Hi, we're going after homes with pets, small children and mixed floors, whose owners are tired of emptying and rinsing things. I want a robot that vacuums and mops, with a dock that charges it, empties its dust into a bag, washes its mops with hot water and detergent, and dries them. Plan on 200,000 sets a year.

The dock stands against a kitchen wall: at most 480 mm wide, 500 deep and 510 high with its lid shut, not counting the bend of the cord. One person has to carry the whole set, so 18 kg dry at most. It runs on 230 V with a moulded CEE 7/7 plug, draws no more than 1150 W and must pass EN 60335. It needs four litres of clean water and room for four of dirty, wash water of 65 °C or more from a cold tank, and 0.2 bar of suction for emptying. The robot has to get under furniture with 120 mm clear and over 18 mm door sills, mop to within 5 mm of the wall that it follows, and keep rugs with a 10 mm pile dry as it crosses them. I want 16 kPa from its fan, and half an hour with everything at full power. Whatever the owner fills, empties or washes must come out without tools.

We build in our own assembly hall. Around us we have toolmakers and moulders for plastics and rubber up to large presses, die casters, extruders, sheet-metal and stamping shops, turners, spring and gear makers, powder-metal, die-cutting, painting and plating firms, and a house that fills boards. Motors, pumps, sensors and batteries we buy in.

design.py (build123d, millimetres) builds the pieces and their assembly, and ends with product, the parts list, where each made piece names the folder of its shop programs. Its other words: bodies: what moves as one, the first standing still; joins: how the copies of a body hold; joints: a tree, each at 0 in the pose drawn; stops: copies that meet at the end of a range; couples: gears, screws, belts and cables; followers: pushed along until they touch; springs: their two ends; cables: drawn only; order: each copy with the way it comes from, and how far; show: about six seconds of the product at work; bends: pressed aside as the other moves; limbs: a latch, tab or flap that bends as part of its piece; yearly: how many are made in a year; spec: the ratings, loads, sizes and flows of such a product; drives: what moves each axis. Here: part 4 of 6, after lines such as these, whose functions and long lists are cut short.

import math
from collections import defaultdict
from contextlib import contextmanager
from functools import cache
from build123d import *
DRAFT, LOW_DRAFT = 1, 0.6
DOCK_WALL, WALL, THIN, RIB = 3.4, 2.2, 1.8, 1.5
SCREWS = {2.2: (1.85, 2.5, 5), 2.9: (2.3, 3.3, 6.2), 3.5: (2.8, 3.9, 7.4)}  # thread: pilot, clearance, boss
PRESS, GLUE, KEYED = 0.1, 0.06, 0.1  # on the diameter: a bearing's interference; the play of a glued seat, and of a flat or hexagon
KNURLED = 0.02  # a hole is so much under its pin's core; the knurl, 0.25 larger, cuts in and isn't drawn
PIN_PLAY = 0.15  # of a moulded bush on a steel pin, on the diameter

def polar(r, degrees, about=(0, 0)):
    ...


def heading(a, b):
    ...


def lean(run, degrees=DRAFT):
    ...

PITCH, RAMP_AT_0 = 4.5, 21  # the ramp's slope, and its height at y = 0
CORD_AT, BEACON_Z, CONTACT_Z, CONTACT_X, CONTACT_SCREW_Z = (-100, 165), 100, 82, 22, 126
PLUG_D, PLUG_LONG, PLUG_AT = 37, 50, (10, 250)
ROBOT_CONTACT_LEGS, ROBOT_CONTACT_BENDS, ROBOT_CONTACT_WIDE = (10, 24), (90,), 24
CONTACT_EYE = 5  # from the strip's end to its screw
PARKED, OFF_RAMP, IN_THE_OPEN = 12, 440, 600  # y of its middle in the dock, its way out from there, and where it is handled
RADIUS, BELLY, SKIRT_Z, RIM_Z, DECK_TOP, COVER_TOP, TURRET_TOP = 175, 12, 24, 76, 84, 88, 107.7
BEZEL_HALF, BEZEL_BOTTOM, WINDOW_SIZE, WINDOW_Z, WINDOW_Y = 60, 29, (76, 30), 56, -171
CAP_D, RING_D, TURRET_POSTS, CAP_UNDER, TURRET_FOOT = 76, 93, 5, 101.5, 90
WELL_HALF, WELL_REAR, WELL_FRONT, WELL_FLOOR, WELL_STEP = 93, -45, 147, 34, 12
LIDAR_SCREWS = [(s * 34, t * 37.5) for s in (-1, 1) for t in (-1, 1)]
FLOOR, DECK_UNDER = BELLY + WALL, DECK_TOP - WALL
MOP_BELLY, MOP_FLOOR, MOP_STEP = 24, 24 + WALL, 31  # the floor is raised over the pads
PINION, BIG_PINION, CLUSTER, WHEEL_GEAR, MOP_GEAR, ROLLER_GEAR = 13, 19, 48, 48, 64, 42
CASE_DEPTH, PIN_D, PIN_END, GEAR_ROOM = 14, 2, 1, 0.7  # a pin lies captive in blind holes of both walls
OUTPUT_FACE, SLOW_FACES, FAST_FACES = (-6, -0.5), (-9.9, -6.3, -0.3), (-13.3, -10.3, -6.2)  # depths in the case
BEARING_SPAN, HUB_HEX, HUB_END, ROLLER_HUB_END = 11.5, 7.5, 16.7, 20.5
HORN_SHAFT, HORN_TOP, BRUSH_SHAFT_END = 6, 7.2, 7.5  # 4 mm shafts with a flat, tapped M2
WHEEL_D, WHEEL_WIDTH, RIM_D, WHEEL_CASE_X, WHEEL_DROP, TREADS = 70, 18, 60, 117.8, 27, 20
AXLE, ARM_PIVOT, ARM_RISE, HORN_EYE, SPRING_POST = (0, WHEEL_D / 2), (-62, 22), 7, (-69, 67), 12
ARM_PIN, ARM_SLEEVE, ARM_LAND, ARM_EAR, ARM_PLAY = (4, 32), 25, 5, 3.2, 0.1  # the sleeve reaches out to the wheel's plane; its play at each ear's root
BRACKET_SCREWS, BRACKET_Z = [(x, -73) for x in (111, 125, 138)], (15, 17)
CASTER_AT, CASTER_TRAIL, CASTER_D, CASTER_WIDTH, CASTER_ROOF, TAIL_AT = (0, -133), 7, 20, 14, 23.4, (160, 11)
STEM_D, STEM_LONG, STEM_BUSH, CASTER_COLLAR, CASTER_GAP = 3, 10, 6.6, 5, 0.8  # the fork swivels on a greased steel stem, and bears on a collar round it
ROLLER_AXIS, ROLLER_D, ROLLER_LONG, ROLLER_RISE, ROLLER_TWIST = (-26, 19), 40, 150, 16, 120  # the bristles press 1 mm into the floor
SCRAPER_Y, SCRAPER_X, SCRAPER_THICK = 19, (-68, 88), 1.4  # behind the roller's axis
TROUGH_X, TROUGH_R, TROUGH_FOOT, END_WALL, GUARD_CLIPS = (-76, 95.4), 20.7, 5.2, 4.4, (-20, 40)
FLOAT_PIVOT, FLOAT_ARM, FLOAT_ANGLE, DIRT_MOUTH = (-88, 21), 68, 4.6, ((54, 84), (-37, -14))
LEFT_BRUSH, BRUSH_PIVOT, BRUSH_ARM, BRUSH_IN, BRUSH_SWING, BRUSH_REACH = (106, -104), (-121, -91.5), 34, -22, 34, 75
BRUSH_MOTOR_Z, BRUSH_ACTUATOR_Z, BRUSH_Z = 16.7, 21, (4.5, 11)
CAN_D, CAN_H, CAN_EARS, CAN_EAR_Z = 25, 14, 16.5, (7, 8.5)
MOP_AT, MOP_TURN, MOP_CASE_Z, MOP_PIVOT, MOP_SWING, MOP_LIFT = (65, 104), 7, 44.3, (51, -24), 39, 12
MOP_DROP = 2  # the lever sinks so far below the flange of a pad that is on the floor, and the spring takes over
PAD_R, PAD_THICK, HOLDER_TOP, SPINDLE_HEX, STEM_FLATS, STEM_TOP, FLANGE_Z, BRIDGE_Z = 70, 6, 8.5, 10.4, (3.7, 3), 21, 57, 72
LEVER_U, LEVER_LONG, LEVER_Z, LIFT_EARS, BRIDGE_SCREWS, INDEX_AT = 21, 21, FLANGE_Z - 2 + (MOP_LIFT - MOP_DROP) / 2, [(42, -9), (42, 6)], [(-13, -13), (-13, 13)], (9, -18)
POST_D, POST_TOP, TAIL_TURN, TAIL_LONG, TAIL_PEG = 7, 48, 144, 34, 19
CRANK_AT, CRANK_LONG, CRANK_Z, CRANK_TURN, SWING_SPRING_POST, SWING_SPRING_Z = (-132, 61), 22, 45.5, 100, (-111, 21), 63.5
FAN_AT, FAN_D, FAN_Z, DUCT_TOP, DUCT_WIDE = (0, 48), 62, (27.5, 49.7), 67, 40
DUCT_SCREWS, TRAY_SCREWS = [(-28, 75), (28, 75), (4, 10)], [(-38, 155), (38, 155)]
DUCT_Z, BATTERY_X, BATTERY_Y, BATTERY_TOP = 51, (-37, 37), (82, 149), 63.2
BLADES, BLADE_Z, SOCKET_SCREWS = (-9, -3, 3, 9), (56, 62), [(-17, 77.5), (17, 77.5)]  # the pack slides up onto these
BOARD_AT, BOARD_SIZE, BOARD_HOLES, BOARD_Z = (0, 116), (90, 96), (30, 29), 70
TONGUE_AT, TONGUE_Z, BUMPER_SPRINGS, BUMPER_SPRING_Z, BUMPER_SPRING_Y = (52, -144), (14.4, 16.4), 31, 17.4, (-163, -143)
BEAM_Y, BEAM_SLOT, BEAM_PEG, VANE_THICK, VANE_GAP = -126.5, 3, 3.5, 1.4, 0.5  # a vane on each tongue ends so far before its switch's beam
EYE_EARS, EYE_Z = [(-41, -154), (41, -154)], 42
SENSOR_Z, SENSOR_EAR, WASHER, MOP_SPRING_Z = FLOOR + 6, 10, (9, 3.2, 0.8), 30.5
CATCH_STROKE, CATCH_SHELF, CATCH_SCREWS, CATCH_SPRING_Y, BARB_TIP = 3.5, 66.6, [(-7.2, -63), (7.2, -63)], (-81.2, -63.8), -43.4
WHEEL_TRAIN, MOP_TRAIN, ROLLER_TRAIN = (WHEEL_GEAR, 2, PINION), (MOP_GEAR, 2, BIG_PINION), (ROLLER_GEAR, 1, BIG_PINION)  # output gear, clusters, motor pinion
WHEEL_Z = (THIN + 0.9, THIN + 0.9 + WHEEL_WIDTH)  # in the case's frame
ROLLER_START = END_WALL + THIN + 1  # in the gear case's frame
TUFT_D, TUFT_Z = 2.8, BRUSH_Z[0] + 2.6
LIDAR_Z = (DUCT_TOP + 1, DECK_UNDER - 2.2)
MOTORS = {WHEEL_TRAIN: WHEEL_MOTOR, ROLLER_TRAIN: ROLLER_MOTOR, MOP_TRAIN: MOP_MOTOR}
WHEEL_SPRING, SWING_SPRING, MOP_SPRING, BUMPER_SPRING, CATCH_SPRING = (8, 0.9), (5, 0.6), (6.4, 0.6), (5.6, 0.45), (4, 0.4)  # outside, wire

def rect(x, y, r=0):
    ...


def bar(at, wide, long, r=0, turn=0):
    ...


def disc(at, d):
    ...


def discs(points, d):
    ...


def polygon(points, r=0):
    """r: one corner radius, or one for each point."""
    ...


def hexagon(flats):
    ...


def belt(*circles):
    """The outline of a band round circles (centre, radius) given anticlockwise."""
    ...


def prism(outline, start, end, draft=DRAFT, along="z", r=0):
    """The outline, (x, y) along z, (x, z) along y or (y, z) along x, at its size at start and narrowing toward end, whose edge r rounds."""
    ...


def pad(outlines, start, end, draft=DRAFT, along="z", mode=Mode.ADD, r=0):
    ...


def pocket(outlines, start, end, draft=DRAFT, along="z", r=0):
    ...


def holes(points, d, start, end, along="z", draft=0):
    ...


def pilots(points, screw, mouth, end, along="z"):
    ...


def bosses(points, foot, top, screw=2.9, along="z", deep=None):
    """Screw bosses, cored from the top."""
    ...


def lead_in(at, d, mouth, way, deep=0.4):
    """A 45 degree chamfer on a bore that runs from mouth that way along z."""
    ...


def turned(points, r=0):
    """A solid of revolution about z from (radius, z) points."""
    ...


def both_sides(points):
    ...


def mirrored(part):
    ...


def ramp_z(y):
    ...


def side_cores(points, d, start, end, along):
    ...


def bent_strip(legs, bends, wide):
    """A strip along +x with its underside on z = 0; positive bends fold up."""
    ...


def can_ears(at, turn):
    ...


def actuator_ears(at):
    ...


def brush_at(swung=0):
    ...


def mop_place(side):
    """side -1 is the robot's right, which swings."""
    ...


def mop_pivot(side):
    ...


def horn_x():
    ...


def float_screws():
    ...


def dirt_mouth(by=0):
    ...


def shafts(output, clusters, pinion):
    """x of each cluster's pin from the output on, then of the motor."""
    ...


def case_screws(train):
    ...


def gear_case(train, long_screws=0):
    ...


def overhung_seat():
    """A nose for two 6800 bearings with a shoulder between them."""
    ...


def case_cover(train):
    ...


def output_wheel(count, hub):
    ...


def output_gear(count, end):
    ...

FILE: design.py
def make_roller_gear():
    with BuildPart() as gear:
        output_gear(ROLLER_GEAR, ROLLER_HUB_END)
        holes([(0, 0)], 3.2, 6, ROLLER_HUB_END - 4.5, draft=DRAFT)
        holes([(0, 0)], 4 + GLUE, ROLLER_HUB_END, ROLLER_HUB_END - 3)  # magnet
    return gear.part


# ================================================================ drive wheels and caster
def wheel_place(side):
    along = Vector(0, -math.cos(math.radians(ARM_RISE)), math.sin(math.radians(ARM_RISE)))
    return Plane((side * WHEEL_CASE_X, *AXLE), x_dir=along, z_dir=(side, 0, 0)).location


def in_wheel_case(y, z):
    at = (wheel_place(1).inverse() * Pos(0, y, z)).position
    return at.X, at.Y


def sleeve_cores(side=1):
    """A slide relieves the sleeve's middle, so that it bears on a straight land at each end."""
    x, y = in_wheel_case(*ARM_PIVOT)
    r, low, high = ARM_PIN[0] / 2 + 0.25, -CASE_DEPTH, ARM_SLEEVE - CASE_DEPTH
    slot = prism(belt(((x, side * y), r), ((x, side * (y + 10)), r + lean(10))), low, high, 0)
    span = prism(rect((x - 5, x + 5), (low + ARM_LAND, high - ARM_LAND)), side * (y - 3), side * (y + 6), -DRAFT, "y")
    return {"+Y" if side > 0 else "-Y": [(slot & span).solid()]}


@cache
def make_left_wheel_case():
    motor, pivot, eye = (shafts(*WHEEL_TRAIN)[-1], 0), in_wheel_case(*ARM_PIVOT), in_wheel_case(*HORN_EYE)
    with BuildPart() as case:
        pad(belt((motor, 9), (eye, 4)), -CASE_DEPTH, -CASE_DEPTH + 3.2)  # horn for the spring
        pad(belt((motor, 6), (pivot, 3)), -CASE_DEPTH, -CASE_DEPTH + 3.2)
        pad(belt((motor, 1.4), (pivot, 1.2)), -CASE_DEPTH, -1, LOW_DRAFT)
        pad(disc(pivot, 8.4), -CASE_DEPTH, ARM_SLEEVE - CASE_DEPTH, LOW_DRAFT)
        gear_case(WHEEL_TRAIN)
        overhung_seat()
        holes([pivot], ARM_PIN[0] + PIN_PLAY, -CASE_DEPTH, ARM_SLEEVE - CASE_DEPTH)
        add(sleeve_cores()["+Y"], mode=Mode.SUBTRACT)
        holes([eye], 3, -CASE_DEPTH, 0)
    return case.part


def make_right_wheel_case():
    with BuildPart() as case:
        add(make_left_wheel_case())
        mirror(about=Plane.XZ, mode=Mode.REPLACE)
    return case.part


def make_wheel_case_cover():
    with BuildPart() as cover:
        case_cover(WHEEL_TRAIN)
    return cover.part


def bracket_ears():
    """x of their middles, on either side of the arm's sleeve."""
    start = WHEEL_CASE_X - CASE_DEPTH
    return start - ARM_PLAY - ARM_EAR / 2, start + ARM_SLEEVE + ARM_PLAY + ARM_EAR / 2


def bracket_cores(side=1):
    inner, outer = bracket_ears()
    return {"+X" if side > 0 else "-X": side_cores([ARM_PIVOT], ARM_PIN[0] - KNURLED, side * (inner - 4), side * (outer + 4), "x")}


@cache
def make_left_wheel_bracket():
    y, z = ARM_PIVOT
    ear = polygon([(y - 7, BRACKET_Z[0] + 1), (y + 4.6, BRACKET_Z[0] + 1), (y + 4, z + 4), (y - 4.4, z + 4)], [0, 0, 3.8, 3.8])
    outline = polygon([(99.8, -75.3), (143.5, -75.3), (154.5, -50), (154.5, -40), (121, -40), (121, y + 4.8), (99.8, y + 4.8)], 1.5)
    with BuildPart() as bracket:
        pad(outline, *BRACKET_Z)
        add([prism(ear, x - 3, x + 3, 0, "x") & prism(bar((x, y), ARM_EAR, 30), BRACKET_Z[0], z + 5, 0.5) for x in bracket_ears()])
        pocket([belt((at, SCREWS[2.9][1] / 2), ((at[0], at[1] - 5), SCREWS[2.9][1] / 2)) for at in BRACKET_SCREWS], *BRACKET_Z, 0)
        add(bracket_cores()["+X"], mode=Mode.SUBTRACT)
    return bracket.part


def make_right_wheel_bracket():
    return mirrored(make_left_wheel_bracket())


def rim_plan():
    return (disc((0, 0), RIM_D) + [bar(polar(RIM_D / 2, 60 * k), 2, 3, turn=60 * k) for k in range(6)]).face()


def make_wheel_hub():
    with BuildPart() as hub:
        pad(rim_plan(), *WHEEL_Z, 0.5)
        holes([(0, 0)], RIM_D - 4.4, WHEEL_Z[0], HUB_END, draft=DRAFT)
        holes([(0, 0)], RIM_D - 4.6, WHEEL_Z[1], HUB_END + 2, draft=DRAFT)
        pad([bar(polar(20.4, 60 * k + 30), 15.6, RIB, turn=60 * k + 30) for k in range(6)], HUB_END + 0.5, WHEEL_Z[0] + 5, 0.5)
        pad(disc((0, 0), 12.4), BEARING_SPAN, HUB_END + 0.5, -DRAFT)
        pocket(hexagon(HUB_HEX + KEYED), BEARING_SPAN, HUB_END, 0.5)
        holes([(0, 0)], SCREWS[2.9][1], HUB_END, HUB_END + 2)
    return hub.part


def make_tyre():
    middle, pitch = sum(WHEEL_Z) / 2, 360 / TREADS
    with BuildPart() as tyre:
        pad(disc((0, 0), WHEEL_D), *WHEEL_Z, 0)
        for edge, stagger in zip(WHEEL_Z, (0.25, 0.75)):
            pocket([bar(polar(WHEEL_D / 2, pitch * (k + stagger)), 3.6, 4, turn=pitch * (k + stagger)) for k in range(TREADS)], edge, middle, DRAFT)
        pocket(rim_plan(), *WHEEL_Z, 0.5)
    return tyre.part


def fork_cores():
    return {"+X": side_cores([(CASTER_TRAIL, CASTER_D / 2)], 3 - KNURLED, -12, 12, "x")}


def make_caster_fork():
    top, z = CASTER_ROOF - CASTER_GAP, CASTER_D / 2
    leg = polygon([(-6, top - 1), (CASTER_TRAIL - 3.5, z - 3.5), (CASTER_TRAIL + 3.5, z - 3.5), (CASTER_TRAIL + 6, top - 1)], [0, 3, 3, 0])
    with BuildPart() as fork:
        pad(disc((0, 0), 38), top - THIN, top)
        add([prism(leg, side * 6, side * 12, 0, "x") & prism(bar((side * (CASTER_WIDTH / 2 + 1.7), 0), 2.8, 40), top, 0, LOW_DRAFT) for side in (-1, 1)])
        pad(disc((0, 0), CASTER_COLLAR), CASTER_ROOF, top, -DRAFT)
        pad(disc((0, 0), STEM_D + 2 * RIB), top - THIN, stem_head_z() - STEM_LONG)
        holes([(0, 0)], STEM_D - KNURLED, CASTER_ROOF, 0)
        add(fork_cores()["+X"], mode=Mode.SUBTRACT)
    return fork.part


def stem_head_z():
    return CASTER_ROOF + STEM_BUSH + 0.2


def make_caster_stem():
    r = STEM_D / 2
    with BuildPart() as stem:
        add(turned([(0, -STEM_LONG), (r - 0.3, -STEM_LONG), (r, 0.3 - STEM_LONG), (r, 0), (2.8, 0), (2.8, 1), (0, 1)]))
    return stem.part


def make_caster_wheel():
    r, half = CASTER_D / 2, CASTER_WIDTH / 2
    with BuildPart() as wheel:
        with BuildSketch(Plane.XZ):
            with BuildLine():
                Polyline((r - 1.6, half), (1.68, half), (1.58, 0), (1.68, -half), (r - 1.6, -half))
                ThreePointArc((r - 1.6, -half), (r, 0), (r - 1.6, half))
            make_face()
        revolve(axis=Axis.Z)
        add([turned([(3.6, way * half), (7, way * half), (6.9, way), (3.7, way)]) for way in (-1, 1)], mode=Mode.SUBTRACT)
    return wheel.part


# ================================================================ roller and side brushes
def roller_place():
    along = Vector(0, math.cos(math.radians(ROLLER_RISE)), math.sin(math.radians(ROLLER_RISE)))
    return Plane((TROUGH_X[0] - THIN, *ROLLER_AXIS), x_dir=along, z_dir=(1, 0, 0)).location


def make_roller_case():
    with BuildPart() as case:
        gear_case(ROLLER_TRAIN, long_screws=2)
        overhung_seat()
    return case.part


def make_roller_case_cover():
    with BuildPart() as cover:
        case_cover(ROLLER_TRAIN)
        pad(bar((-4.2, 0), 2.2, 4), -CASE_DEPTH, OUTPUT_FACE[0] - 0.2)  # it backs the output gear when the roller is pushed on
    return cover.part


def trough(by, x):
    (y, z), r = ROLLER_AXIS, TROUGH_R + by
    section = belt(((y, z), r), ((y, z - 40), r + lean(40)))
    return prism(section, -120, 120, 0, "x") & prism(rect(x, (-60, 10)), TROUGH_FOOT, 50, LOW_DRAFT)


def housing_cores():
    x = TROUGH_X[0]
    screws = [tuple((roller_place() * Pos(at)).position)[1:] for at in case_screws(ROLLER_TRAIN)[:2]]
    inner = x + END_WALL + 1
    return {"-X": [prism(rect((ROLLER_AXIS[0] - 25, ROLLER_AXIS[0] + 25), (3, 43)), x, x - 4, 0, "x"), prism(disc(ROLLER_AXIS, 23.3), inner, x - 4, 0, "x"), *side_cores(screws, SCREWS[2.2][0], inner, x - 4, "x")]}


def make_roller_housing():
    (y, z), (py, pz) = ROLLER_AXIS, FLOAT_PIVOT
    finger = WELL_FLOOR - WALL - lean(24, FLOAT_ANGLE) - 0.1
    arm = polygon([(y - TROUGH_R - 0.5, FLOOR), (y - TROUGH_R + 1, 26), (py + 26, 26), (py + 24, finger), (py + 21, finger), (py + 19, 26), (py - 3, pz + 3), (py - 3, pz - 3), (py + 18, FLOOR)])
    with BuildPart() as housing:
        add(trough(THIN, (TROUGH_X[0] - 1, TROUGH_X[1])))
        pad(dirt_mouth(), 45, z + 10, -LOW_DRAFT)
        add([prism(arm, side * (FLOAT_ARM - 2), side * (FLOAT_ARM + 2), 0, "x") & prism(bar((side * FLOAT_ARM, -70), 3, 80), FLOOR, 32, LOW_DRAFT) for side in (-1, 1)])
        for side in (-1, 1):
            pad(rect((py - 3.2, py + 3), (pz - 4.4, pz + 3.3)), side * (FLOAT_ARM - 1.6), side * (FLOAT_ARM + 1.6), 0, "x")
            pad(disc(FLOAT_PIVOT, 3.5), side * FLOAT_ARM, side * (FLOAT_ARM + 8.5), 0, "x")
        pad([bar((x, y), 10, 2 * TROUGH_R + 7.4) for x in GUARD_CLIPS], TROUGH_FOOT, 13)  # lugs for the guard's clips
        add(trough(0, (TROUGH_X[0] + END_WALL - 0.2, TROUGH_X[1] - THIN)), mode=Mode.SUBTRACT)
        pocket(dirt_mouth(-1.6), 45, z, -LOW_DRAFT)
        add(housing_cores()["-X"], mode=Mode.SUBTRACT)
    return housing.part


def scraper_blade(by=0):
    y = ROLLER_AXIS[0] + SCRAPER_Y
    return rect((SCRAPER_X[0] - by, SCRAPER_X[1] + by), (y - SCRAPER_THICK / 2 - by, y + SCRAPER_THICK / 2 + by))


def make_scraper():
    """Drawn through the guard's slot up to its head. It wipes the floor behind the roller and shuts the mouth there."""
    with BuildPart() as scraper:
        pad(scraper_blade(0.8), TROUGH_FOOT, TROUGH_FOOT + 1.2)
        pad(scraper_blade(), TROUGH_FOOT, TROUGH_FOOT - 2, 0)
        pad(scraper_blade(), TROUGH_FOOT - 2, -0.2, 5)
    return scraper.part

def make_roller_guard():
    y, top, r = ROLLER_AXIS[0], TROUGH_FOOT, TROUGH_R + 3.85
    with BuildPart() as guard:
        pad(rect((TROUGH_X[0] + 0.5, TROUGH_X[1]), (y - r - 1.4, y + r + 1.4), 3), top, top - 2, 20)
        front = y - r - 1.4
        nose = polygon([(front + 1, top - 2), (front + 1, top), (front, top), (front - 4.9, top + 2.5), (front - 6.2, top + 2.5), (front - 6.2, top + 1.8)])
        add(prism(nose, -120, 120, 0, "x") & prism(rect((TROUGH_X[0] + 4, TROUGH_X[1] - 4), (front - 10, y)), top + 2.5, 0))  # sills and the dock's lip lift the roller by this ramp
        pocket(rect((TROUGH_X[0] + END_WALL + 0.5, TROUGH_X[1] - 3.5), (y - 16, y + 16), 3), top - 3, top + 1, 0)
        pocket(scraper_blade(-0.1), top - 3, top + 1, 0)
        pocket([bar((x, y + side * (r - 1.2)), 9, 2.4) for x in GUARD_CLIPS for side in (-1, 1)], top - 3, top + 1, 0)
        for x in GUARD_CLIPS:
            clips = [polygon([(y + side * a, b) for a, b in ((r - 0.1, top - 2), (r + 1.3, top - 2), (r + 1.15, 16.3), (r + 0.2, 16.3), (r - 0.8, 13.9), (r - 0.8, 13.6), (r - 0.25, 13.05))]) for side in (-1, 1)]
            add([prism(clip, x - 5, x + 5, 0, "x") & prism(bar((x, y), 8, 60), top - 2, 17) for clip in clips])  # the barbs slope both ways: the guard pulls off by hand, to free the roller
    return guard.part


def roller_cone(by=0, start=0, end=ROLLER_LONG, ripples=0):
    """Hair winds off toward its thin, free end."""
    heights = [start + (end - start) * k / (2 * ripples or 1) for k in range((2 * ripples or 1) + 1)]
    return turned([(0, start), *((14 - 6.5 * z / ROLLER_LONG + by + (0.2 * (k % 2) if ripples else 0), z) for k, z in enumerate(heights)), (0, end)])


def sleeve_bore():
    return roller_cone(GLUE / 2)


def sleeve_skin(by=0):
    return roller_cone(1.2 + by, 1, ROLLER_LONG - 3.5, 4)


def make_roller_core():
    with BuildPart() as core:
        add(roller_cone())
        fillet(core.edges().sort_by(Axis.Z)[-1], 3)
        add(roller_cone(-THIN, 0, ROLLER_LONG - 2.5), mode=Mode.SUBTRACT)
    return core.part


def make_roller_stub():
    """Its magnet holds the roller on the hexagon with 5 N, against 1 N of thrust from the spiral."""
    face, end = BEARING_SPAN - ROLLER_START + 0.5, ROLLER_HUB_END - ROLLER_START
    with BuildPart() as stub:
        add(roller_cone(-THIN - GLUE / 2, face, end + 4.5))
        add(turned([(6.1, face), (9.9, face), (9.3, end + 2.5), (6.2, end + 2.5)]), mode=Mode.SUBTRACT)
        pocket(hexagon(HUB_HEX + KEYED), face, end + 0.3, 0.5)
        holes([(0, 0)], 4 + GLUE, end, end + 3)
    return stub.part


def spiral(outline, start, end):
    return Solid.extrude_linear_with_rotation(outline.moved(Location((0, 0, start), ROLLER_TWIST * start / ROLLER_LONG)), (0, 0, 0), (0, 0, end - start), ROLLER_TWIST * (end - start) / ROLLER_LONG)


def roller_envelope(less=0):
    """Blades and bristles grow taller as the core tapers, so that they sweep along its whole length."""
    return prism(disc((0, 0), ROLLER_D - 2 * less), 2, ROLLER_LONG - 4, 0)


def make_roller_sleeve():
    with BuildPart() as sleeve:
        add(sleeve_skin())
        add([spiral(bar(polar(13.5, 90 * k), 15, 1.4, turn=90 * k), 0, ROLLER_LONG) & roller_envelope(1) for k in range(4)])
        add(sleeve_bore(), mode=Mode.SUBTRACT)
    return sleeve.part


def make_bristle_strip():
    with BuildPart() as strip:
        add(spiral(bar(polar(13.5, 50), 16, 1.4, turn=55), 0, ROLLER_LONG) & roller_envelope())
        add(sleeve_skin(GLUE / 2), mode=Mode.SUBTRACT)
    return strip.part


def d_shaft(d=4, flat=0.5):
    return (disc((0, 0), d) & rect((-d, d / 2 - flat), (-d, d))).face()


def brush_cores():
    return {"+X": side_cores([(0, TUFT_Z)], TUFT_D, 13, 26, "x"), "+Y": side_cores([(0, TUFT_Z)], TUFT_D, 13, 26, "y")}


def make_brush_hub():
    """Two arms in a V, along +x and +y."""
    low, high = BRUSH_Z
    with BuildPart() as hub:
        pad(disc((0, 0), 22), low, high, 8)
        pad([belt(((0, 0), 4), (polar(19.5, a), 2.8)) for a in (0, 90)], low, low + 5.2)
        add(turned([(4, high), (8.2, high), (8, low + 2), (4.1, low + 2)]), mode=Mode.SUBTRACT)
        pocket(d_shaft(4 + KEYED), high, BRUSH_SHAFT_END, 0)
        holes([(0, 0)], 2.3, low, high)
        holes([(0, 0)], 4.6, low, BRUSH_SHAFT_END - 1.2)
        add(sum(brush_cores().values(), []), mode=Mode.SUBTRACT)
    return hub.part


def make_tuft():
    root = TUFT_D - GLUE
    sections = ((13, root, root, TUFT_Z), (23, root, root, TUFT_Z), (32, 3.6, 2, 4), (46, 5.6, 1.4, 1.6), (BRUSH_REACH, 9, 1, -0.5))  # its tip presses 1 mm into the floor
    with BuildPart() as tuft:
        add(Solid.make_loft([Wire.make_ellipse(wide / 2, high / 2 - 0.001, Plane((x, 0, z), x_dir=(0, 1, 0), z_dir=(1, 0, 0))) for x, wide, high, z in sections], True))
    return tuft.part


def make_brush_arm():
    """Its pivot is on the z axis; it lies captive between the floor and its actuator."""
    end, low = (BRUSH_ARM, 0), FLOOR + 0.4
    with BuildPart() as arm:
        pad([belt(((0, 0), 5), (end, 9)), belt((end, 9), ((BRUSH_ARM + CAN_EARS, 0), 3))], low, BRUSH_MOTOR_Z, 0)
        pad(disc((0, 0), 9), low, BRUSH_ACTUATOR_Z - 0.4)
        bosses(can_ears(end, 0), BRUSH_MOTOR_Z, BRUSH_MOTOR_Z + CAN_EAR_Z[0], 2.2)
        pocket(d_shaft(4 + KEYED), BRUSH_ACTUATOR_Z, low - 1, 0)
        holes([end], 6, low - 1, BRUSH_MOTOR_Z + 1)
    return arm.part


# ================================================================ mops; mostly in the gear case's frame
def mop_z(z):
    return z - MOP_CASE_Z


def make_mop_case():
    with BuildPart() as case:
        gear_case(MOP_TRAIN)
        pad(disc((0, 0), 27.6), THIN - 0.5, 6.2)
        holes([(0, 0)], 24 - PRESS, 0, 5)  # 6802 bearing
        holes([(0, 0)], 22, 0, 7)
        lead_in((0, 0), 24 - PRESS, 0, 1)
        bosses(BRIDGE_SCREWS, THIN, mop_z(BRIDGE_Z), 2.2)
        bosses(LIFT_EARS, THIN, mop_z(LEVER_Z - 6), 2.2)
        bosses([INDEX_AT], THIN, mop_z(FLANGE_Z - 2), 2.2)
        pad(bar((LEVER_U, -3), RIB, 20), THIN - 0.5, mop_z(LEVER_Z - 6))
    return case.part


def mop_carrier(side):
    """The gear case's floor, with the sleeve that it swings on."""
    pivot, under = (MOP_PIVOT[0], -side * MOP_PIVOT[1]), -CASE_DEPTH - THIN
    tail = -side * (TAIL_TURN + 90 - MOP_TURN)
    case_cover(MOP_TRAIN)
    pad(belt((pivot, 6), ((pivot[0], pivot[1] / 2), 9)), -CASE_DEPTH, under, 0)
    pad(disc(pivot, 11.6), under, mop_z(POST_TOP - 0.2), LOW_DRAFT)
    pad(disc((0, 0), 27.6), -CASE_DEPTH - 1, -CASE_DEPTH - 6.2)
    holes([(0, 0)], 24 - PRESS, -CASE_DEPTH, -CASE_DEPTH - 5)  # 6802 bearing
    holes([(0, 0)], 22, -CASE_DEPTH, -CASE_DEPTH - 7)
    lead_in((0, 0), 24 - PRESS, -CASE_DEPTH, -1)
    return pivot, tail, under


def make_swinging_carrier():
    with BuildPart() as carrier:
        pivot, tail, under = mop_carrier(-1)
        pad(bar(polar(TAIL_LONG / 2, tail, pivot), TAIL_LONG, 2.8, 1, tail), under, mop_z(CRANK_Z + 0.5), LOW_DRAFT)  # the crank pushes this fin
        pad(disc(polar(TAIL_PEG, tail, pivot), 4.2), under, mop_z(SWING_SPRING_Z + 4))
        holes([pivot], POST_D + 0.25, mop_z(POST_TOP), under, draft=-0.5)
    return carrier.part


def make_fixed_carrier():
    with BuildPart() as carrier:
        pivot, tail, under = mop_carrier(1)
        eye = polar(24, tail, pivot)
        pad(belt((pivot, 6), (eye, 6)), -CASE_DEPTH, under, 0)
        pad(disc(eye, 10.6), -CASE_DEPTH, mop_z(37.2))
        holes([eye], 7, under, mop_z(35), draft=DRAFT)
        holes([eye], SCREWS[2.9][1], mop_z(34), mop_z(38))
        holes([pivot], POST_D + 0.25, mop_z(POST_TOP), under, draft=-0.5)
    return carrier.part


def spindle_hex(z, play=0):
    return hexagon(SPINDLE_HEX + play - 2 * lean(mop_z(FLANGE_Z) - z, 0.5))


def stem_plan(play=0):
    """Three near and three far flats: the holder goes in only with a corner of its pad toward the spindle's index notch."""
    far, near = (polygon([polar(2 * flat + play, 120 * k + turn) for k in range(3)]) for flat, turn in zip(STEM_FLATS, (30, 90)))
    return (far & near).face()


def make_mop_gear():
    low = -CASE_DEPTH - 5
    with BuildPart() as gear:
        output_wheel(MOP_GEAR, 7.9)
        pad(disc((0, 0), 17), OUTPUT_FACE[1], 0, 0)
        pad(disc((0, 0), 15 + PRESS), 0, 4.7, 0)
        pad(disc((0, 0), 15 + PRESS), 4.7, 5, 45)
        pad(disc((0, 0), 16.2), OUTPUT_FACE[0] + 3.5, low + 5, 0.5)
        pad(disc((0, 0), 15 + PRESS), low + 5, low + 0.5, 0)
        pad(disc((0, 0), 15 + PRESS), low + 0.5, low, 45)
        pocket(spindle_hex(5, 0.25), 5, low, 0.5)
    return gear.part


def make_mop_spindle():
    top, foot, seat = mop_z(FLANGE_Z), mop_z(HOLDER_TOP), mop_z(STEM_TOP)
    with BuildPart() as spindle:
        pad(spindle_hex(top), top, foot, 0.5)
        pad(disc((0, 0), 27), top, top + 2)
        holes([(0, 0)], 7.3, top + 2, seat + 5, draft=0.5)
        pocket(stem_plan(KEYED), foot, seat, 0.5)
        holes([(0, 0)], 4 + GLUE, seat, seat + 3)
        holes([(13.5, 0)], 4, top - 1, top + 3)  # index notch for the switch beside the rim
    return spindle.part


def reuleaux(r, corner):
    """Corners r from the middle, one of them on +x."""
    tips = [polar(r, 120 * k) for k in range(3)]
    flank = r * (math.sqrt(3) - 1)
    face = Face(Wire([Edge.make_three_point_arc(tips[k], polar(flank, 120 * k + 60), tips[(k + 1) % 3]) for k in range(3)]))
    return face.fillet_2d(corner, face.vertices())


def make_mop_holder():
    """In the robot's heights."""
    with BuildPart() as holder:
        pad(reuleaux(PAD_R - 3, 22), PAD_THICK, HOLDER_TOP, 15)
        pad(stem_plan(), HOLDER_TOP, STEM_TOP, 0.5)
        holes([(0, 0)], 4 + GLUE, STEM_TOP, STEM_TOP - 3)
        holes([(0, 0)], 3.6, PAD_THICK, STEM_TOP - 4.5, draft=DRAFT)
        holes([polar(r, 120 * k + a) for k in range(3) for r, a in ((42, 0), (30, 60))], 14, PAD_THICK, HOLDER_TOP)
    return holder.part


def make_mop_pad():
    with BuildPart() as mop:
        pad(reuleaux(PAD_R + 3.7, 24), 0, PAD_THICK - 1, 0)
        holes([(0, 0)], 30, 0, PAD_THICK)
    return mop.part


def make_hook_fabric():
    with BuildPart() as hooks:
        pad(reuleaux(PAD_R - 5, 21), PAD_THICK - 1, PAD_THICK, 0)
        holes([(0, 0)], 30, 0, PAD_THICK)
    return hooks.part


def make_spring_bridge():
    z = mop_z(BRIDGE_Z)
    with BuildPart() as bridge:
        pad(belt(((0, 0), 7), (BRIDGE_SCREWS[1], 3.5), (BRIDGE_SCREWS[0], 3.5)), z, z + 2.4)
        pad(disc((0, 0), 4.4), z + 1, z - 22)
        holes(BRIDGE_SCREWS, SCREWS[2.2][1], z - 1, z + 3)
    return bridge.part


def horn_seat():
    pocket(d_shaft(4 + KEYED), 0, HORN_SHAFT, 0)
    holes([(0, 0)], 2.3, HORN_SHAFT, HORN_TOP)


def make_lift_lever():
    """On the actuator's shaft along z; its finger reaches back under the spindle's flange."""
    tip = (LEVER_LONG, 0)
    with BuildPart() as lever:
        pad(belt(((0, 0), 4.2), (tip, 2.6)), 4.5, HORN_TOP)
        pad(disc((0, 0), 8), 4.5, 0.4)
        pad(disc(tip, 4), 4.5, -3, 0)
        horn_seat()
    return lever.part


def make_swing_crank():
    tip = (CRANK_LONG, 0)
    with BuildPart() as crank:
        pad(belt(((0, 0), 4.5), (tip, 3)), 2, 4.6)
        pad(disc((0, 0), 8.4), 2, 0.4)
        pad(disc((0, 0), 8.4), 4, HORN_TOP)
        pad(disc(tip, 4.4), 2, -6, 0)
        horn_seat()
    return crank.part


# ================================================================ electrics and bought units
def board_holes():
    return both_sides([(BOARD_HOLES[0], up * BOARD_HOLES[1]) for up in (-1, 1)])


def make_board_tray():
    """It roofs the battery and carries the main board."""
    low, legs = BATTERY_TOP + 0.2, DUCT_SCREWS[:2] + TRAY_SCREWS
    with BuildPart() as tray:
        pad(polygon([(-33, 70), (33, 70), (43.5, 148), (43.5, 161), (-43.5, 161), (-43.5, 148)], 3), low, low + 2)
        pad([bar((side * CONTACT_X, 163), 7, 9.8) for side in (-1, 1)], low, low + 2)
        pad([bar((side * CONTACT_X, 163), 2.4, 9.6) for side in (-1, 1)], low, 44, 0.5)  # they back the charging contacts
        pad(discs(legs, 9.2), low + 1, DUCT_Z + 2)
        holes(legs, 6.2, low + 2, DUCT_Z + 4, draft=DRAFT)
        holes(legs, SCREWS[2.9][1], low, DUCT_Z + 1)
        bosses([(x + BOARD_AT[0], y + BOARD_AT[1]) for x, y in board_holes()], low + 1, BOARD_Z, 2.2, deep=5.4)  # blind, over the cells
        pad(discs(SOCKET_SCREWS, SCREWS[2.2][2]), low + 1, low + 5)
        pilots(SOCKET_SCREWS, 2.2, low, low + 5)
    return tray.part


def make_main_board():
    with BuildPart() as board:
        pad(bar((0, 0), *BOARD_SIZE), 0, 1.6, 0)
        holes(board_holes(), 2.7, 0, 1.6)
    return board.part


def make_robot_contact():
    with BuildPart() as contact:
        add(bent_strip(ROBOT_CONTACT_LEGS, ROBOT_CONTACT_BENDS, ROBOT_CONTACT_WIDE))
        holes([(CONTACT_EYE, 0)], SCREWS[2.2][1], -1, 1)
    return contact.part


def motor_can(d, long, shaft, boss, spacing, tail):
    """Its face is z = 0 and its shaft points to -z."""
    with BuildPart() as can:
        add(turned([(0, -1.5), (boss / 2, -1.5), (boss / 2, 0), (d / 2, 0), (d / 2, long), (7, long), (7, long + tail), (0, long + tail)], [0, 0, 0, 0.8, 0.8, 0, 0, 0]))
        holes([(0, 0)], shaft + 0.1, -2, long - 1)
        holes([(0, 0)], d - 12, 5, long - 3)
        holes([(0, side * spacing / 2) for side in (-1, 1)], 2.5, 0, 4)
    return can.part


def motor_rotor(d, long, shaft, reach):
    with BuildPart() as rotor:
        pad(disc((0, 0), shaft), 4 - reach, long - 1.2, 0)
        pad(d_shaft(shaft, 0.3), -reach, 4 - reach, 0)
        pad(disc((0, 0), d - 12.8), 5.2, long - 3.2, 0)
    return rotor.part


def make_can(ears=can_ears((0, 0), 0)):
    """A flat gear motor: its face is z = 0 and its shaft points to -z."""
    with BuildPart() as can:
        pad(disc((0, 0), CAN_D), 0, CAN_H, 0)
        pad([belt(((0, 0), 6), (at, 3)) for at in ears], *CAN_EAR_Z, 0)
        holes(ears, SCREWS[2.2][1], *CAN_EAR_Z)
        holes([(0, 0)], 4.1, 0, 8)
        holes([(0, 0)], 8.2, 5, 8)
    return can.part


def make_output_shaft(reach=HORN_SHAFT):
    with BuildPart() as shaft:
        pad(disc((0, 0), 4), 0, 7.9, 0)
        pad(disc((0, 0), 8), 5.1, 7.9, 0)
        pad(d_shaft(), 0, -reach, 0)
        holes([(0, 0)], 2, -reach, 5 - reach)
    return shaft.part


def make_lift_actuator():
    """In the mop case's frame, with its shaft along +y."""
    z = mop_z(LEVER_Z)
    with BuildPart() as actuator:
        pad(rect((LEVER_U - 5.8, LEVER_U + 17), (-13, 10.5), 1), z - 6, z + 6, 0)
        pad([belt(((LEVER_U + 14, y), 3), ((x, y), 3)) for x, y in LIFT_EARS], z - 6, z - 4.5, 0)
        holes(LIFT_EARS, SCREWS[2.2][1], z - 6, z - 4.5)
        holes([(LEVER_U, z)], 4.1, 10.5, 2.5, "y")
        holes([(LEVER_U, z)], 8.2, 5.5, 2.5, "y")
    return actuator.part


def make_fan():
    high = FAN_Z[1] - FAN_Z[0]
    with BuildPart() as fan:
        pad([disc((0, 0), FAN_D), rect((12, FAN_D / 2), (-37, 0))], 0, high, 0)
        pocket([disc((0, 0), FAN_D - 4), rect((14, FAN_D / 2 - 2), (-37, 0))], 10, high - 1.5, 0)
        holes([(0, 0)], 30, high - 2, high)
        holes([(0, 0)], 3.1, 2, 10)
    return fan.part


def make_impeller():
    with BuildPart() as impeller:
        pad(disc((0, 0), 3), 2.1, 11, 0)
        pad(disc((0, 0), 46), 10.3, 11.3, 0)
        pad([bar(polar(16, 40 * k), 14, 0.8, turn=40 * k + 35) for k in range(9)], 11, 19.5, 0)
    return impeller.part


def make_muffler():
    with BuildPart() as foam:
        pad(rect((11, FAN_D / 2 + 1), (-45, -37)), 0, FAN_Z[1] - FAN_Z[0], 0)
    return foam.part


def make_lidar_base():
    low, top = LIDAR_Z
    with BuildPart() as base:
        pad(disc((0, 0), 60), low, DECK_TOP, 0)
        pad([belt(((0, 0), 10), (at, 3.6)) for at in LIDAR_SCREWS], top - 3, top, 0)
        pad(discs(LIDAR_SCREWS, 7.2), top - 9, top, 0)
        holes(LIDAR_SCREWS, SCREWS[2.9][0], top - 9, top)
        pad(belt(((0, 0), 10), ((38, 10), 10)), top - 8, top - 1, 0)  # belt and motor
        pad(disc((38, 10), 20), top - 22, top - 7, 0)
        holes([(0, 0)], 30.2, DECK_TOP, DECK_TOP - 8)
    return base.part


def make_lidar_head():
    with BuildPart() as head:
        add(turned([(0, DECK_TOP - 7.9), (15, DECK_TOP - 7.9), (15, DECK_TOP + 0.4), (29.5, DECK_TOP + 0.4), (29.5, CAP_UNDER + 2), (0, CAP_UNDER + 2)], [0, 0, 0, 0, 2, 0]))
        holes([(-14, 95.5), (14, 95.5)], 7, -32, -20, "y")
    return head.part


def blade_plans():
    return [rect((x - 0.4, x + 0.4), (BATTERY_Y[0] - 1, BATTERY_Y[0] + 5)) for x in BLADES]


def make_battery():
    with BuildPart() as pack:
        pad(rect(BATTERY_X, (MOP_FLOOR, BATTERY_TOP), 8), *BATTERY_Y, 0, "y")
        pocket(blade_plans(), BLADE_Z[0], BATTERY_TOP, 0)
    return pack.part


def make_battery_socket():
    under = BATTERY_TOP + 0.2
    with BuildPart() as socket:
        pad(rect((-12, 12), (BATTERY_Y[0] - 9, BATTERY_Y[0] - 0.2), 1), BLADE_Z[0] - 0.6, under, 0)
        pad(belt(*((at, 3) for at in SOCKET_SCREWS)), under - 2, under, 0)
        pad(blade_plans(), *BLADE_Z, 0)
        holes(SOCKET_SCREWS, SCREWS[2.2][1], under - 2, under)
    return socket.part


def make_front_sensor():
    with BuildPart() as eye:
        pad(bar((0, WINDOW_Z), 66, 23, 3), -163, -151, 0, "y")
        pad(discs([(-25, WINDOW_Z), (0, WINDOW_Z), (25, WINDOW_Z)], 9), -163, -164.5, 0, "y")
        pad([belt((at, 3.4), ((at[0] * 0.7, at[1] - 2), 3.4)) for at in EYE_EARS], EYE_Z, EYE_Z + 2.8, 0)
        holes(EYE_EARS, SCREWS[2.9][1], EYE_Z, EYE_Z + 3)
    return eye.part


def sensor(outline, low, high, ear=SENSOR_EAR, screw=2.2):
    """A small module with one ear, whose underside is z = 0."""
    with BuildPart() as module:
        pad(outline, low, high, 0)
        pad(belt(((0, 0), 2.5), ((ear, 0), 2.9)), 0, 1.5, 0)
        holes([(ear, 0)], SCREWS[screw][1], 0, 1.5)
    return module.part


def make_bumper_switch():
    """Its slot opens downward, with the beam across the middle; a peg locates it."""
    with BuildPart() as switch:
        add(sensor(bar((0, 0), 10, 6, 1), 0, 5))
        pocket(bar((0, 0), BEAM_SLOT, 8), 0, 3.8, 0)
        pad(disc((-BEAM_PEG, 0), 1.5), 0, -1.5, 0)
    return switch.part


def make_speaker():
    with BuildPart() as speaker:
        add(turned([(0, -3), (11.5, -1.5), (11.5, 0), (14, 0), (14, -4), (8, -5), (8, -8), (0, -8)]))
    return speaker.part


def coil(outer, wire, long):
    with BuildPart() as spring:
        pad(disc((0, 0), outer), 0, long, 0)
        holes([(0, 0)], outer - 2 * wire, 0, long)
    return spring.part


def screw(d, long, head, high, pointed=True):
    tip = [(0.1 * d, -long), (d / 2, 0.8 * d - long)] if pointed else [(0.4 * d, -long), (d / 2, 0.12 * d - long)]
    with BuildPart() as part:
        add(turned([(0, -long), *tip, (d / 2, 0), (head / 2, 0), (head / 2, high / 2), (head / 3, high), (0, high)]))
        pocket([bar((0, 0), head / 2, head / 8, turn=a) for a in (0, 90)], high, high / 2, 0)
    return part.part


def ring(outer, bore, high):
    with BuildPart() as part:
        pad(disc((0, 0), outer), 0, high, 0)
        if bore:
            holes([(0, 0)], bore, 0, high)
    return part.part


def make_wheel_spring():
    """43 close coils, 52 mm inside the hooks when free: 16.5 N with the arm pushed in, 7 N with it dropped."""
    return coil(*WHEEL_SPRING, math.dist(*wheel_spring_ends(1)))


def make_swing_spring():
    return coil(*SWING_SPRING, math.dist(*swing_spring_ends()))


def make_mop_spring():
    return coil(*MOP_SPRING, BRIDGE_Z - MOP_SPRING_Z)


def make_bumper_spring():
    return coil(*BUMPER_SPRING, BUMPER_SPRING_Y[1] - BUMPER_SPRING_Y[0])


def make_catch_spring():
    return coil(*CATCH_SPRING, CATCH_SPRING_Y[1] - CATCH_SPRING_Y[0])


# ================================================================ putting it together
# Each put() places one copy, gives it to a body, and is one step of the order of assembly.
places, bodies, steps = defaultdict(list), defaultdict(list, dock=[]), []
joins, joints, couples, followers, drives, stops, springs, bends, limbs = [], [], [], [], [], [], [], [], []
ROBOT = Pos(0, PARKED, ramp_z(PARKED)) * Rot(PITCH, 0, 0)
HERE = Location()
UP, DOWN, FRONT, BACK, LEFT, RIGHT = (0, 0, 1), (0, 0, -1), (0, -1, 0), (0, 1, 0), (-1, 0, 0), (1, 0, 0)
FLIP = Rot(180, 0, 0)
PLUG = Plane((*PLUG_AT, PLUG_D / 2), x_dir=BACK, z_dir=(-1, 0, 0)).location
order = [steps]


def point(frame, *at):
    return [round(v, 3) for v in (frame * Pos(*at)).position]


def way(frame, direction):
    return [round(v, 5) for v in (frame * Pos(*direction)).position - frame.position]


def facing(at, direction):
    return Plane(at, z_dir=direction).location


def copy_of(piece, body, place):
    places[piece].append(place)
    bodies[body].append(f"{piece}-{len(places[piece])}")
    return bodies[body][-1]


def step(names, frame, side, travel):
    order[-1].append({"put": names, "from": way(frame, side), "travel": travel} if order[-1] else {"put": names})


def put(piece, body, frame=HERE, at=HERE, side=UP, travel=100, **joined):
    name = copy_of(piece, body, frame * at)
    step([name], frame, side, travel)
    joins.extend([name, other, how] for how, other in joined.items())
    return name


def put_unit(pieces, owners, frame, ats, side=UP, travel=60):
    """The fixed and the moving part of a bought unit."""
    names = [copy_of(piece, body, frame * at) for piece, body, at in zip(pieces, owners, ats)]
    step(names, frame, side, travel)
    return names


@contextmanager
def group(name, frame=HERE, side=UP, travel=100):
    order.append([])
    yield
    steps.append({"group": name, "steps": order.pop()})
    step(["@" + name], frame, side, travel)


def fasten(size, body, frame, seats, side=UP, washer=False):
    """Screws whose heads bear at the seats and face that side."""
    if washer:
        step([copy_of("Washer", body, frame * facing(at, side)) for at in seats], frame, side, 12)
        seats = [Vector(at) + Vector(side) * WASHER[2] for at in seats]
    step([copy_of(f"Screw {size}", body, frame * facing(at, side)) for at in seats], frame, side, 30)


def by_path(*moves):
    """The last step goes by several straight moves, from its place outward."""
    order[-1][-1] = {"put": order[-1][-1]["put"], "path": [list(move) for move in moves]}


def level(points, z):
    return [(x, y, z) for x, y in points]


def joint(name, on, frame, at=(0, 0, 0), axis=UP, kind="hinge", **more):
    joints.append({"name": name, "type": kind, "on": on, "moves": name, "at": point(frame, *at), "axis": way(frame, axis), **more})


def bearing(number, seat, shaft, frame, z, side):
    names = put_unit([f"Bearing {number} outer", f"Bearing {number} inner"], [seat[1], shaft], frame, [Pos(0, 0, z)] * 2, side, 30)
    joins.append([names[0], seat[0], "press"])
    return names[1]


def gear_train(name, train, case, carrier, frame, motor, output):
    """Fills a gear case from its open side. Returns the motor's two parts and the output gear."""
    xs, rotor = shafts(*train), f"{name} rotor"
    at_motor = Pos(xs[-1], 0, THIN)
    inner = bearing(6802 if train == MOP_TRAIN else 6800, (case, carrier), name, frame, 0, DOWN)
    parts = put_unit([f"{motor} motor", f"{motor} rotor"], [carrier, rotor], frame, [at_motor] * 2)
    fasten("M2.5x5", carrier, frame, [(xs[-1], s * MOTORS[train][4] / 2, 0) for s in (-1, 1)], DOWN)
    gear = driven = put(output, name, frame, side=DOWN, travel=40, press=inner)
    joint(name, carrier, frame)
    before, count = name, train[0]
    for x, piece in zip(xs[:-1], ("Slow cluster", "Fast cluster")):
        put("Pin 2x16", carrier, frame, Pos(x, 0, -CASE_DEPTH - PIN_END), DOWN, 30)
        body = f"{name} {piece.lower()}"
        cluster = put(piece, body, frame, Pos(x, 0, 0), DOWN, 30)
        joint(body, carrier, frame, (x, 0, 0))
        couples.append({"follows": body, "drive": before, "ratio": -count / PINION, "between": [cluster, driven]})
        before, count, driven = body, CLUSTER, cluster
    low = (FAST_FACES if train[1] == 2 else SLOW_FACES)[0] - 0.3
    pinion = put("Small pinion" if train[2] == PINION else "Big pinion", rotor, frame, Pos(xs[-1], 0, low), DOWN, 30, glue=parts[1])
    joint(rotor, carrier, frame, (xs[-1], 0, 0))
    couples.append({"follows": rotor, "drive": before, "ratio": -CLUSTER / train[2], "between": [pinion, driven]})
    return parts, gear


def cover_seats(train):
    return level(case_screws(train), -CASE_DEPTH - THIN)


def hook_spring(piece, start, end, body="robot"):
    """start, end: (body, point in the robot's frame)."""
    name = put(piece, body, ROBOT, facing(start[1], Vector(end[1]) - Vector(start[1])), travel=30)
    springs.append({"copy": name, "from": [start[0], point(ROBOT, *start[1])], "to": [end[0], point(ROBOT, *end[1])]})
    return name


def wheel_spring_ends(side):
    return (side * horn_x(), HORN_EYE[0] + 4, HORN_EYE[1]), (side * horn_x(), SPRING_POST - 2.1, HORN_EYE[1])


def swing_spring_ends():
    peg = polar(TAIL_PEG, TAIL_TURN, mop_pivot(-1))
    toward = heading(peg, SWING_SPRING_POST)
    return (*polar(1.5, toward, peg), SWING_SPRING_Z), (*polar(-1.4, toward, SWING_SPRING_POST), SWING_SPRING_Z)


def crank_angle(swung):
    """The crank's heading when its pin lies against the carrier's fin."""
    fin = TAIL_TURN + swung
    off = math.dist(mop_pivot(-1), CRANK_AT) * math.sin(math.radians(heading(mop_pivot(-1), CRANK_AT) - fin))
    return fin - 180 - math.degrees(math.asin((3.5 - off) / CRANK_LONG))


def build_wheel(side, hand, chassis):
    frame, arm, wheel = ROBOT * wheel_place(side), f"{hand} arm", f"{hand} wheel"
    with group(f"{hand} wheel module", ROBOT, DOWN, 90):
        case = put(f"{hand.title()} wheel case", arm, frame)
        bearing(6800, (case, arm), wheel, frame, BEARING_SPAN - 5, UP)
        motor, _ = gear_train(wheel, WHEEL_TRAIN, case, arm, frame, "Wheel", "Wheel gear")
        put("Wheel case cover", arm, frame, side=DOWN, travel=30)
        fasten("2.2x9.5", arm, frame, cover_seats(WHEEL_TRAIN), DOWN)
        with group(f"{hand} wheel", frame, UP, 40):
            tyre = put("Tyre", wheel, frame, overmould=put("Wheel hub", wheel, frame))
        fasten("2.9x13", wheel, frame, [(0, 0, HUB_END + 2)])
        bracket = put(f"{hand.title()} wheel bracket", "robot", ROBOT, side=DOWN, travel=30)
        put("Pin 4x32", "robot", ROBOT, facing((side * (sum(bracket_ears()) - ARM_PIN[1]) / 2, *ARM_PIVOT), (side, 0, 0)), (-side, 0, 0), 40, press=bracket)
    fasten("2.9x9.5", "robot", ROBOT, [(side * x, y, BRACKET_Z[0]) for x, y in BRACKET_SCREWS], DOWN)
    bends.append([tyre, "Dock floor-1"])
    hook_spring("Wheel spring", *zip((arm, "robot"), wheel_spring_ends(side)))
    joint(arm, "robot", ROBOT, (side * 110, *ARM_PIVOT), (-1, 0, 0), range=[0, WHEEL_DROP])
    stops.extend({"joint": arm, "at": at, "between": [case, chassis]} for at in (0, WHEEL_DROP))
    drives.append({"joint": wheel, "by": motor, "rated": 0.45, "peak": 0.6, "speed": 480})  # the bridge limits the peak, to 35 MPa in the last pair's teeth


def build_casters(chassis):
    frame, across = ROBOT * Pos(CASTER_AT), (1, 0, 0)
    axle = (CASTER_TRAIL, CASTER_D / 2)
    with group("caster", ROBOT, DOWN, 40):
        fork = put("Caster fork", "caster", frame)
        put("Caster wheel", "caster wheel", frame, facing((0, *axle), across), DOWN, 30)
        put("Pin 3x20", "caster", frame, facing((-10, *axle), across), (-1, 0, 0), 30, press=fork)
    put("Caster stem", "caster", frame, Pos(0, 0, stem_head_z()), travel=30, press=fork)
    joint("caster", "robot", frame, (0, 0, CASTER_ROOF + 2))
    joint("caster wheel", "caster", frame, (0, *axle), across)
    put("Caster wheel", "tail wheel", ROBOT, facing((0, *TAIL_AT), across), DOWN, 30)
    put("Pin 3x20", "robot", ROBOT, facing((-10, *TAIL_AT), across), (-1, 0, 0), 30, press=chassis)
    joint("tail wheel", "robot", ROBOT, (0, *TAIL_AT), across)

def build_roller(chassis):
    frame, on = ROBOT * roller_place(), "roller float"
    roller = frame * Pos(0, 0, ROLLER_START)
    with group("roller module", ROBOT):
        housing = put("Roller housing", on, ROBOT)
        with group("roller drive", frame, DOWN, 60):
            case = put("Roller case", on, frame)
            bearing(6800, (case, on), "roller", frame, BEARING_SPAN - 5, UP)
            motor, gear = gear_train("roller", ROLLER_TRAIN, case, on, frame, "Roller", "Roller gear")
            magnet = put("Magnet 4x3", "roller", frame, Pos(0, 0, ROLLER_HUB_END - 3), travel=10, glue=gear)
            put("Roller case cover", on, frame, side=DOWN, travel=30)
            fasten("2.2x9.5", on, frame, cover_seats(ROLLER_TRAIN)[2:], DOWN)
        fasten("2.2x22", on, frame, cover_seats(ROLLER_TRAIN)[:2], DOWN)
        with group("roller", frame):
            core = put("Roller core", "roller", roller)
            stub = put("Roller stub", "roller", roller, side=DOWN, travel=30, glue=core)
            put("Magnet 4x3", "roller", frame, Pos(0, 0, ROLLER_HUB_END), DOWN, 25, glue=stub, magnet=magnet)
            sleeve = put("Roller sleeve", "roller", roller, travel=170, glue=core)
            strips = [put("Bristle strip", "roller", roller * Rot(0, 0, turn), side=(*polar(1, 50 + ROLLER_TWIST / 2), 0), travel=40, glue=sleeve) for turn in (0, 180)]
        by_path(way(frame, (0, 0, ROLLER_HUB_END - ROLLER_START + 0.3)), way(ROBOT, (0, 0, -50)))
        bellows = put("Bellows", on, ROBOT, travel=30, press=housing)
    fasten("2.9x6.5", "robot", ROBOT, level(float_screws(), FLOAT_PIVOT[1] + 1.95), washer=True)
    with group("guard", ROBOT, DOWN, 30):
        scraper = put("Scraper", on, ROBOT, travel=20, press=put("Roller guard", on, ROBOT, snap=housing))
    joint(on, "robot", ROBOT, (0, *FLOAT_PIVOT), (1, 0, 0), range=[0, FLOAT_ANGLE])
    stops.extend([{"joint": on, "at": 0, "between": [housing, chassis]}, {"joint": on, "at": FLOAT_ANGLE, "between": [housing, "Deck-1"]}])
    for soft in (scraper, sleeve, *strips):
        bends.extend([[soft, "Dock floor-1"], ["Port lip-1", soft]])  # the dock's thin lip folds flat under the lifted roller
    drives.append({"joint": "roller", "by": motor, "rated": 0.08, "peak": 0.15, "speed": 7200})  # the bridge limits the peak, to 1.8 A
    return bellows


def flat_motor(pieces, carrier, moves, frame, ears, shaft_turn=0):
    """A flat gear motor on its two bosses; frame is on its face, with its shaft toward -z."""
    parts = put_unit(pieces, [carrier, moves], frame, [Rot(0, 0, ears), Rot(0, 0, shaft_turn)], UP if way(frame, UP)[2] > 0 else DOWN)
    joint(moves, carrier, frame)
    return parts, [point(Rot(0, 0, ears), *at, 0)[:2] for at in can_ears((0, 0), 0)]


def build_side_brushes():
    pivot, arm = ROBOT * Pos(BRUSH_PIVOT), "brush swing"
    with group("swinging brush drive", ROBOT, travel=60):
        put("Brush arm", arm, pivot, Rot(0, 0, BRUSH_IN))
        right, ears = flat_motor(["Brush motor", "Brush shaft"], arm, "right brush", ROBOT * Pos(*brush_at(), BRUSH_MOTOR_Z), BRUSH_IN, 10)
        fasten("2.2x6.5", arm, ROBOT * Pos(brush_at()), level(ears, BRUSH_MOTOR_Z + CAN_EAR_Z[1]))
    swing, _ = flat_motor(["Brush actuator", "Brush actuator shaft"], "robot", arm, pivot * Pos(0, 0, BRUSH_ACTUATOR_Z), 0, BRUSH_IN)
    joints[-1].update(range=[-BRUSH_SWING, 0])
    fasten("2.2x6.5", "robot", pivot, level(actuator_ears((0, 0)), BRUSH_ACTUATOR_Z + CAN_EAR_Z[1]))
    drives.append({"joint": arm, "by": swing, "rated": 0.2, "peak": 0.35, "speed": 60})
    left, ears = flat_motor(["Brush motor", "Brush shaft"], "robot", "left brush", ROBOT * Pos(*LEFT_BRUSH, BRUSH_MOTOR_Z), 45, 112)
    fasten("2.2x6.5", "robot", ROBOT * Pos(LEFT_BRUSH), level(ears, BRUSH_MOTOR_Z + CAN_EAR_Z[1]))
    for name, motor, at, turn in (("right brush", right, brush_at(), 10), ("left brush", left, LEFT_BRUSH, 112)):
        frame = ROBOT * Location(at, turn)
        with group(name, ROBOT, DOWN, 20):
            hub = put("Brush hub", name, frame)
            for arm_turn in (0, 90):
                tuft = put("Tuft", name, frame * Rot(0, 0, arm_turn), side=(1, 0, 0), travel=15, glue=hub)
                bends.extend([tuft, other] for other in ("Dock floor-1", "Port lip-1", "Right cheek-1" if at[0] > 0 else "Left cheek-1"))
        fasten("M2x4", name, frame, [(0, 0, BRUSH_SHAFT_END - 1.2)], DOWN)
        drives.append({"joint": name, "by": motor, "rated": 0.03, "peak": 0.08, "speed": 1080})


def build_mop(side, hand):
    frame, mop, lift, lever = ROBOT * mop_place(side), f"{hand} mop", f"{hand} mop lift", f"{hand} lift lever"
    on = "mop swing" if side < 0 else "robot"
    low, half = (math.degrees(math.asin((MOP_LIFT + drop) / 2 / LEVER_LONG)) for drop in (-MOP_DROP, MOP_DROP))
    shaft = Pos(LEVER_U, 10.5, mop_z(LEVER_Z)) * Rot(0, -low, 0) * Plane((0, 0, 0), x_dir=(-1, 0, 0), z_dir=BACK).location
    with group(f"{hand} mop module", ROBOT):
        case = put("Mop case", on, frame)
        motor, gear = gear_train(mop, MOP_TRAIN, case, on, frame, "Mop", "Mop gear")
        with group(f"{hand} carrier", frame, DOWN, 40):
            carrier = put("Swinging carrier" if side < 0 else "Fixed carrier", on, frame)
            joins.append([gear, bearing(6802, (carrier, on), mop, frame, -CASE_DEPTH - 5, UP), "press"])
        fasten("2.2x9.5", on, frame, cover_seats(MOP_TRAIN), DOWN)
        actuator = put_unit(["Lift actuator", "Lift shaft"], [on, lever], frame, [HERE, shaft * FLIP])
        fasten("2.2x6.5", on, frame, level(LIFT_EARS, mop_z(LEVER_Z - 4.5)))
        finger = put("Lift lever", lever, frame, shaft, BACK, 20)
        fasten("M2x4", lever, frame * shaft, [(0, 0, HORN_TOP)])
        with group(f"{hand} spindle", frame, UP, 70):
            spindle = put("Mop spindle", lift, frame, Rot(0, 0, 60 * (side < 0)))
            magnet = put("Magnet 4x3", lift, frame, Pos(0, 0, mop_z(STEM_TOP)), DOWN, 30, glue=spindle)
            put("Ball", lift, frame, Pos(0, 0, mop_z(MOP_SPRING_Z - 1.5)), travel=40)
        spring = put("Mop spring", on, frame, Pos(0, 0, mop_z(MOP_SPRING_Z)), travel=50)
        springs.append({"copy": spring, "from": [lift, point(frame, 0, 0, mop_z(MOP_SPRING_Z))], "to": [on, point(frame, 0, 0, mop_z(BRIDGE_Z))]})
        put("Spring bridge", on, frame, travel=30)
        fasten("2.2x9.5", on, frame, level(BRIDGE_SCREWS, mop_z(BRIDGE_Z + 2.4)))
        put("Optical switch", on, frame, Pos(INDEX_AT[0] - SENSOR_EAR, INDEX_AT[1], mop_z(FLANGE_Z - 2)), travel=30)
        fasten("2.2x6.5", on, frame, [(*INDEX_AT, mop_z(FLANGE_Z - 0.5))])
    fasten("2.9x9.5", "robot", ROBOT, [(*mop_pivot(side), POST_TOP)], washer=True)
    joint(lift, mop, frame, kind="slide", range=[-MOP_DROP, MOP_LIFT])
    joint(lever, on, frame * shaft, range=[round(low - half, 1), round(low + half, 1)])
    followers.append({"joint": lift, "between": [spindle, finger], "toward": -1})
    drives.extend([{"joint": mop, "by": motor, "rated": 0.3, "peak": 0.7, "speed": 1080}, {"joint": lever, "by": actuator, "rated": 0.35, "peak": 0.6, "speed": 30}])
    return carrier, magnet


def build_pad(side, hand, magnet):
    lift, holder = f"{hand} mop lift", ROBOT * mop_place(side) * Pos(0, 0, -MOP_CASE_Z) * Rot(0, 0, 60 * (side < 0))
    with group(f"{hand} pad", ROBOT, DOWN, 30):
        plate = put("Mop holder", lift, holder)
        put("Magnet 4x3", lift, holder, Pos(0, 0, STEM_TOP - 3), travel=10, glue=plate, magnet=magnet)
        hooks = put("Hook fabric", lift, holder, side=DOWN, travel=10, glue=plate)
        put("Mop pad", lift, holder, side=DOWN, travel=10, sew=hooks)


def build_mop_swing(carrier):
    frame, start = ROBOT * Pos(*CRANK_AT, CRANK_Z), crank_angle(0)
    actuator, _ = flat_motor(["Swing actuator", "Swing shaft"], "robot", "swing crank", frame * FLIP, -CRANK_TURN, -start)
    joints[-1].update(range=[0, round(start - crank_angle(MOP_SWING), 1)])
    fasten("2.2x6.5", "robot", ROBOT, level(can_ears(CRANK_AT, CRANK_TURN), CRANK_Z - CAN_EAR_Z[0]))
    crank = put("Swing crank", "swing crank", frame, Rot(0, 0, start), travel=20)
    fasten("M2x4", "swing crank", frame, [(0, 0, HORN_TOP)])
    hook_spring("Swing spring", *zip(("mop swing", "robot"), swing_spring_ends()))
    joint("mop swing", "robot", ROBOT, (*mop_pivot(-1), 38), range=[0, MOP_SWING])
    followers.append({"joint": "mop swing", "between": [carrier, crank], "toward": 1})
    drives.append({"joint": "swing crank", "by": actuator, "rated": 0.2, "peak": 0.35, "speed": 60})
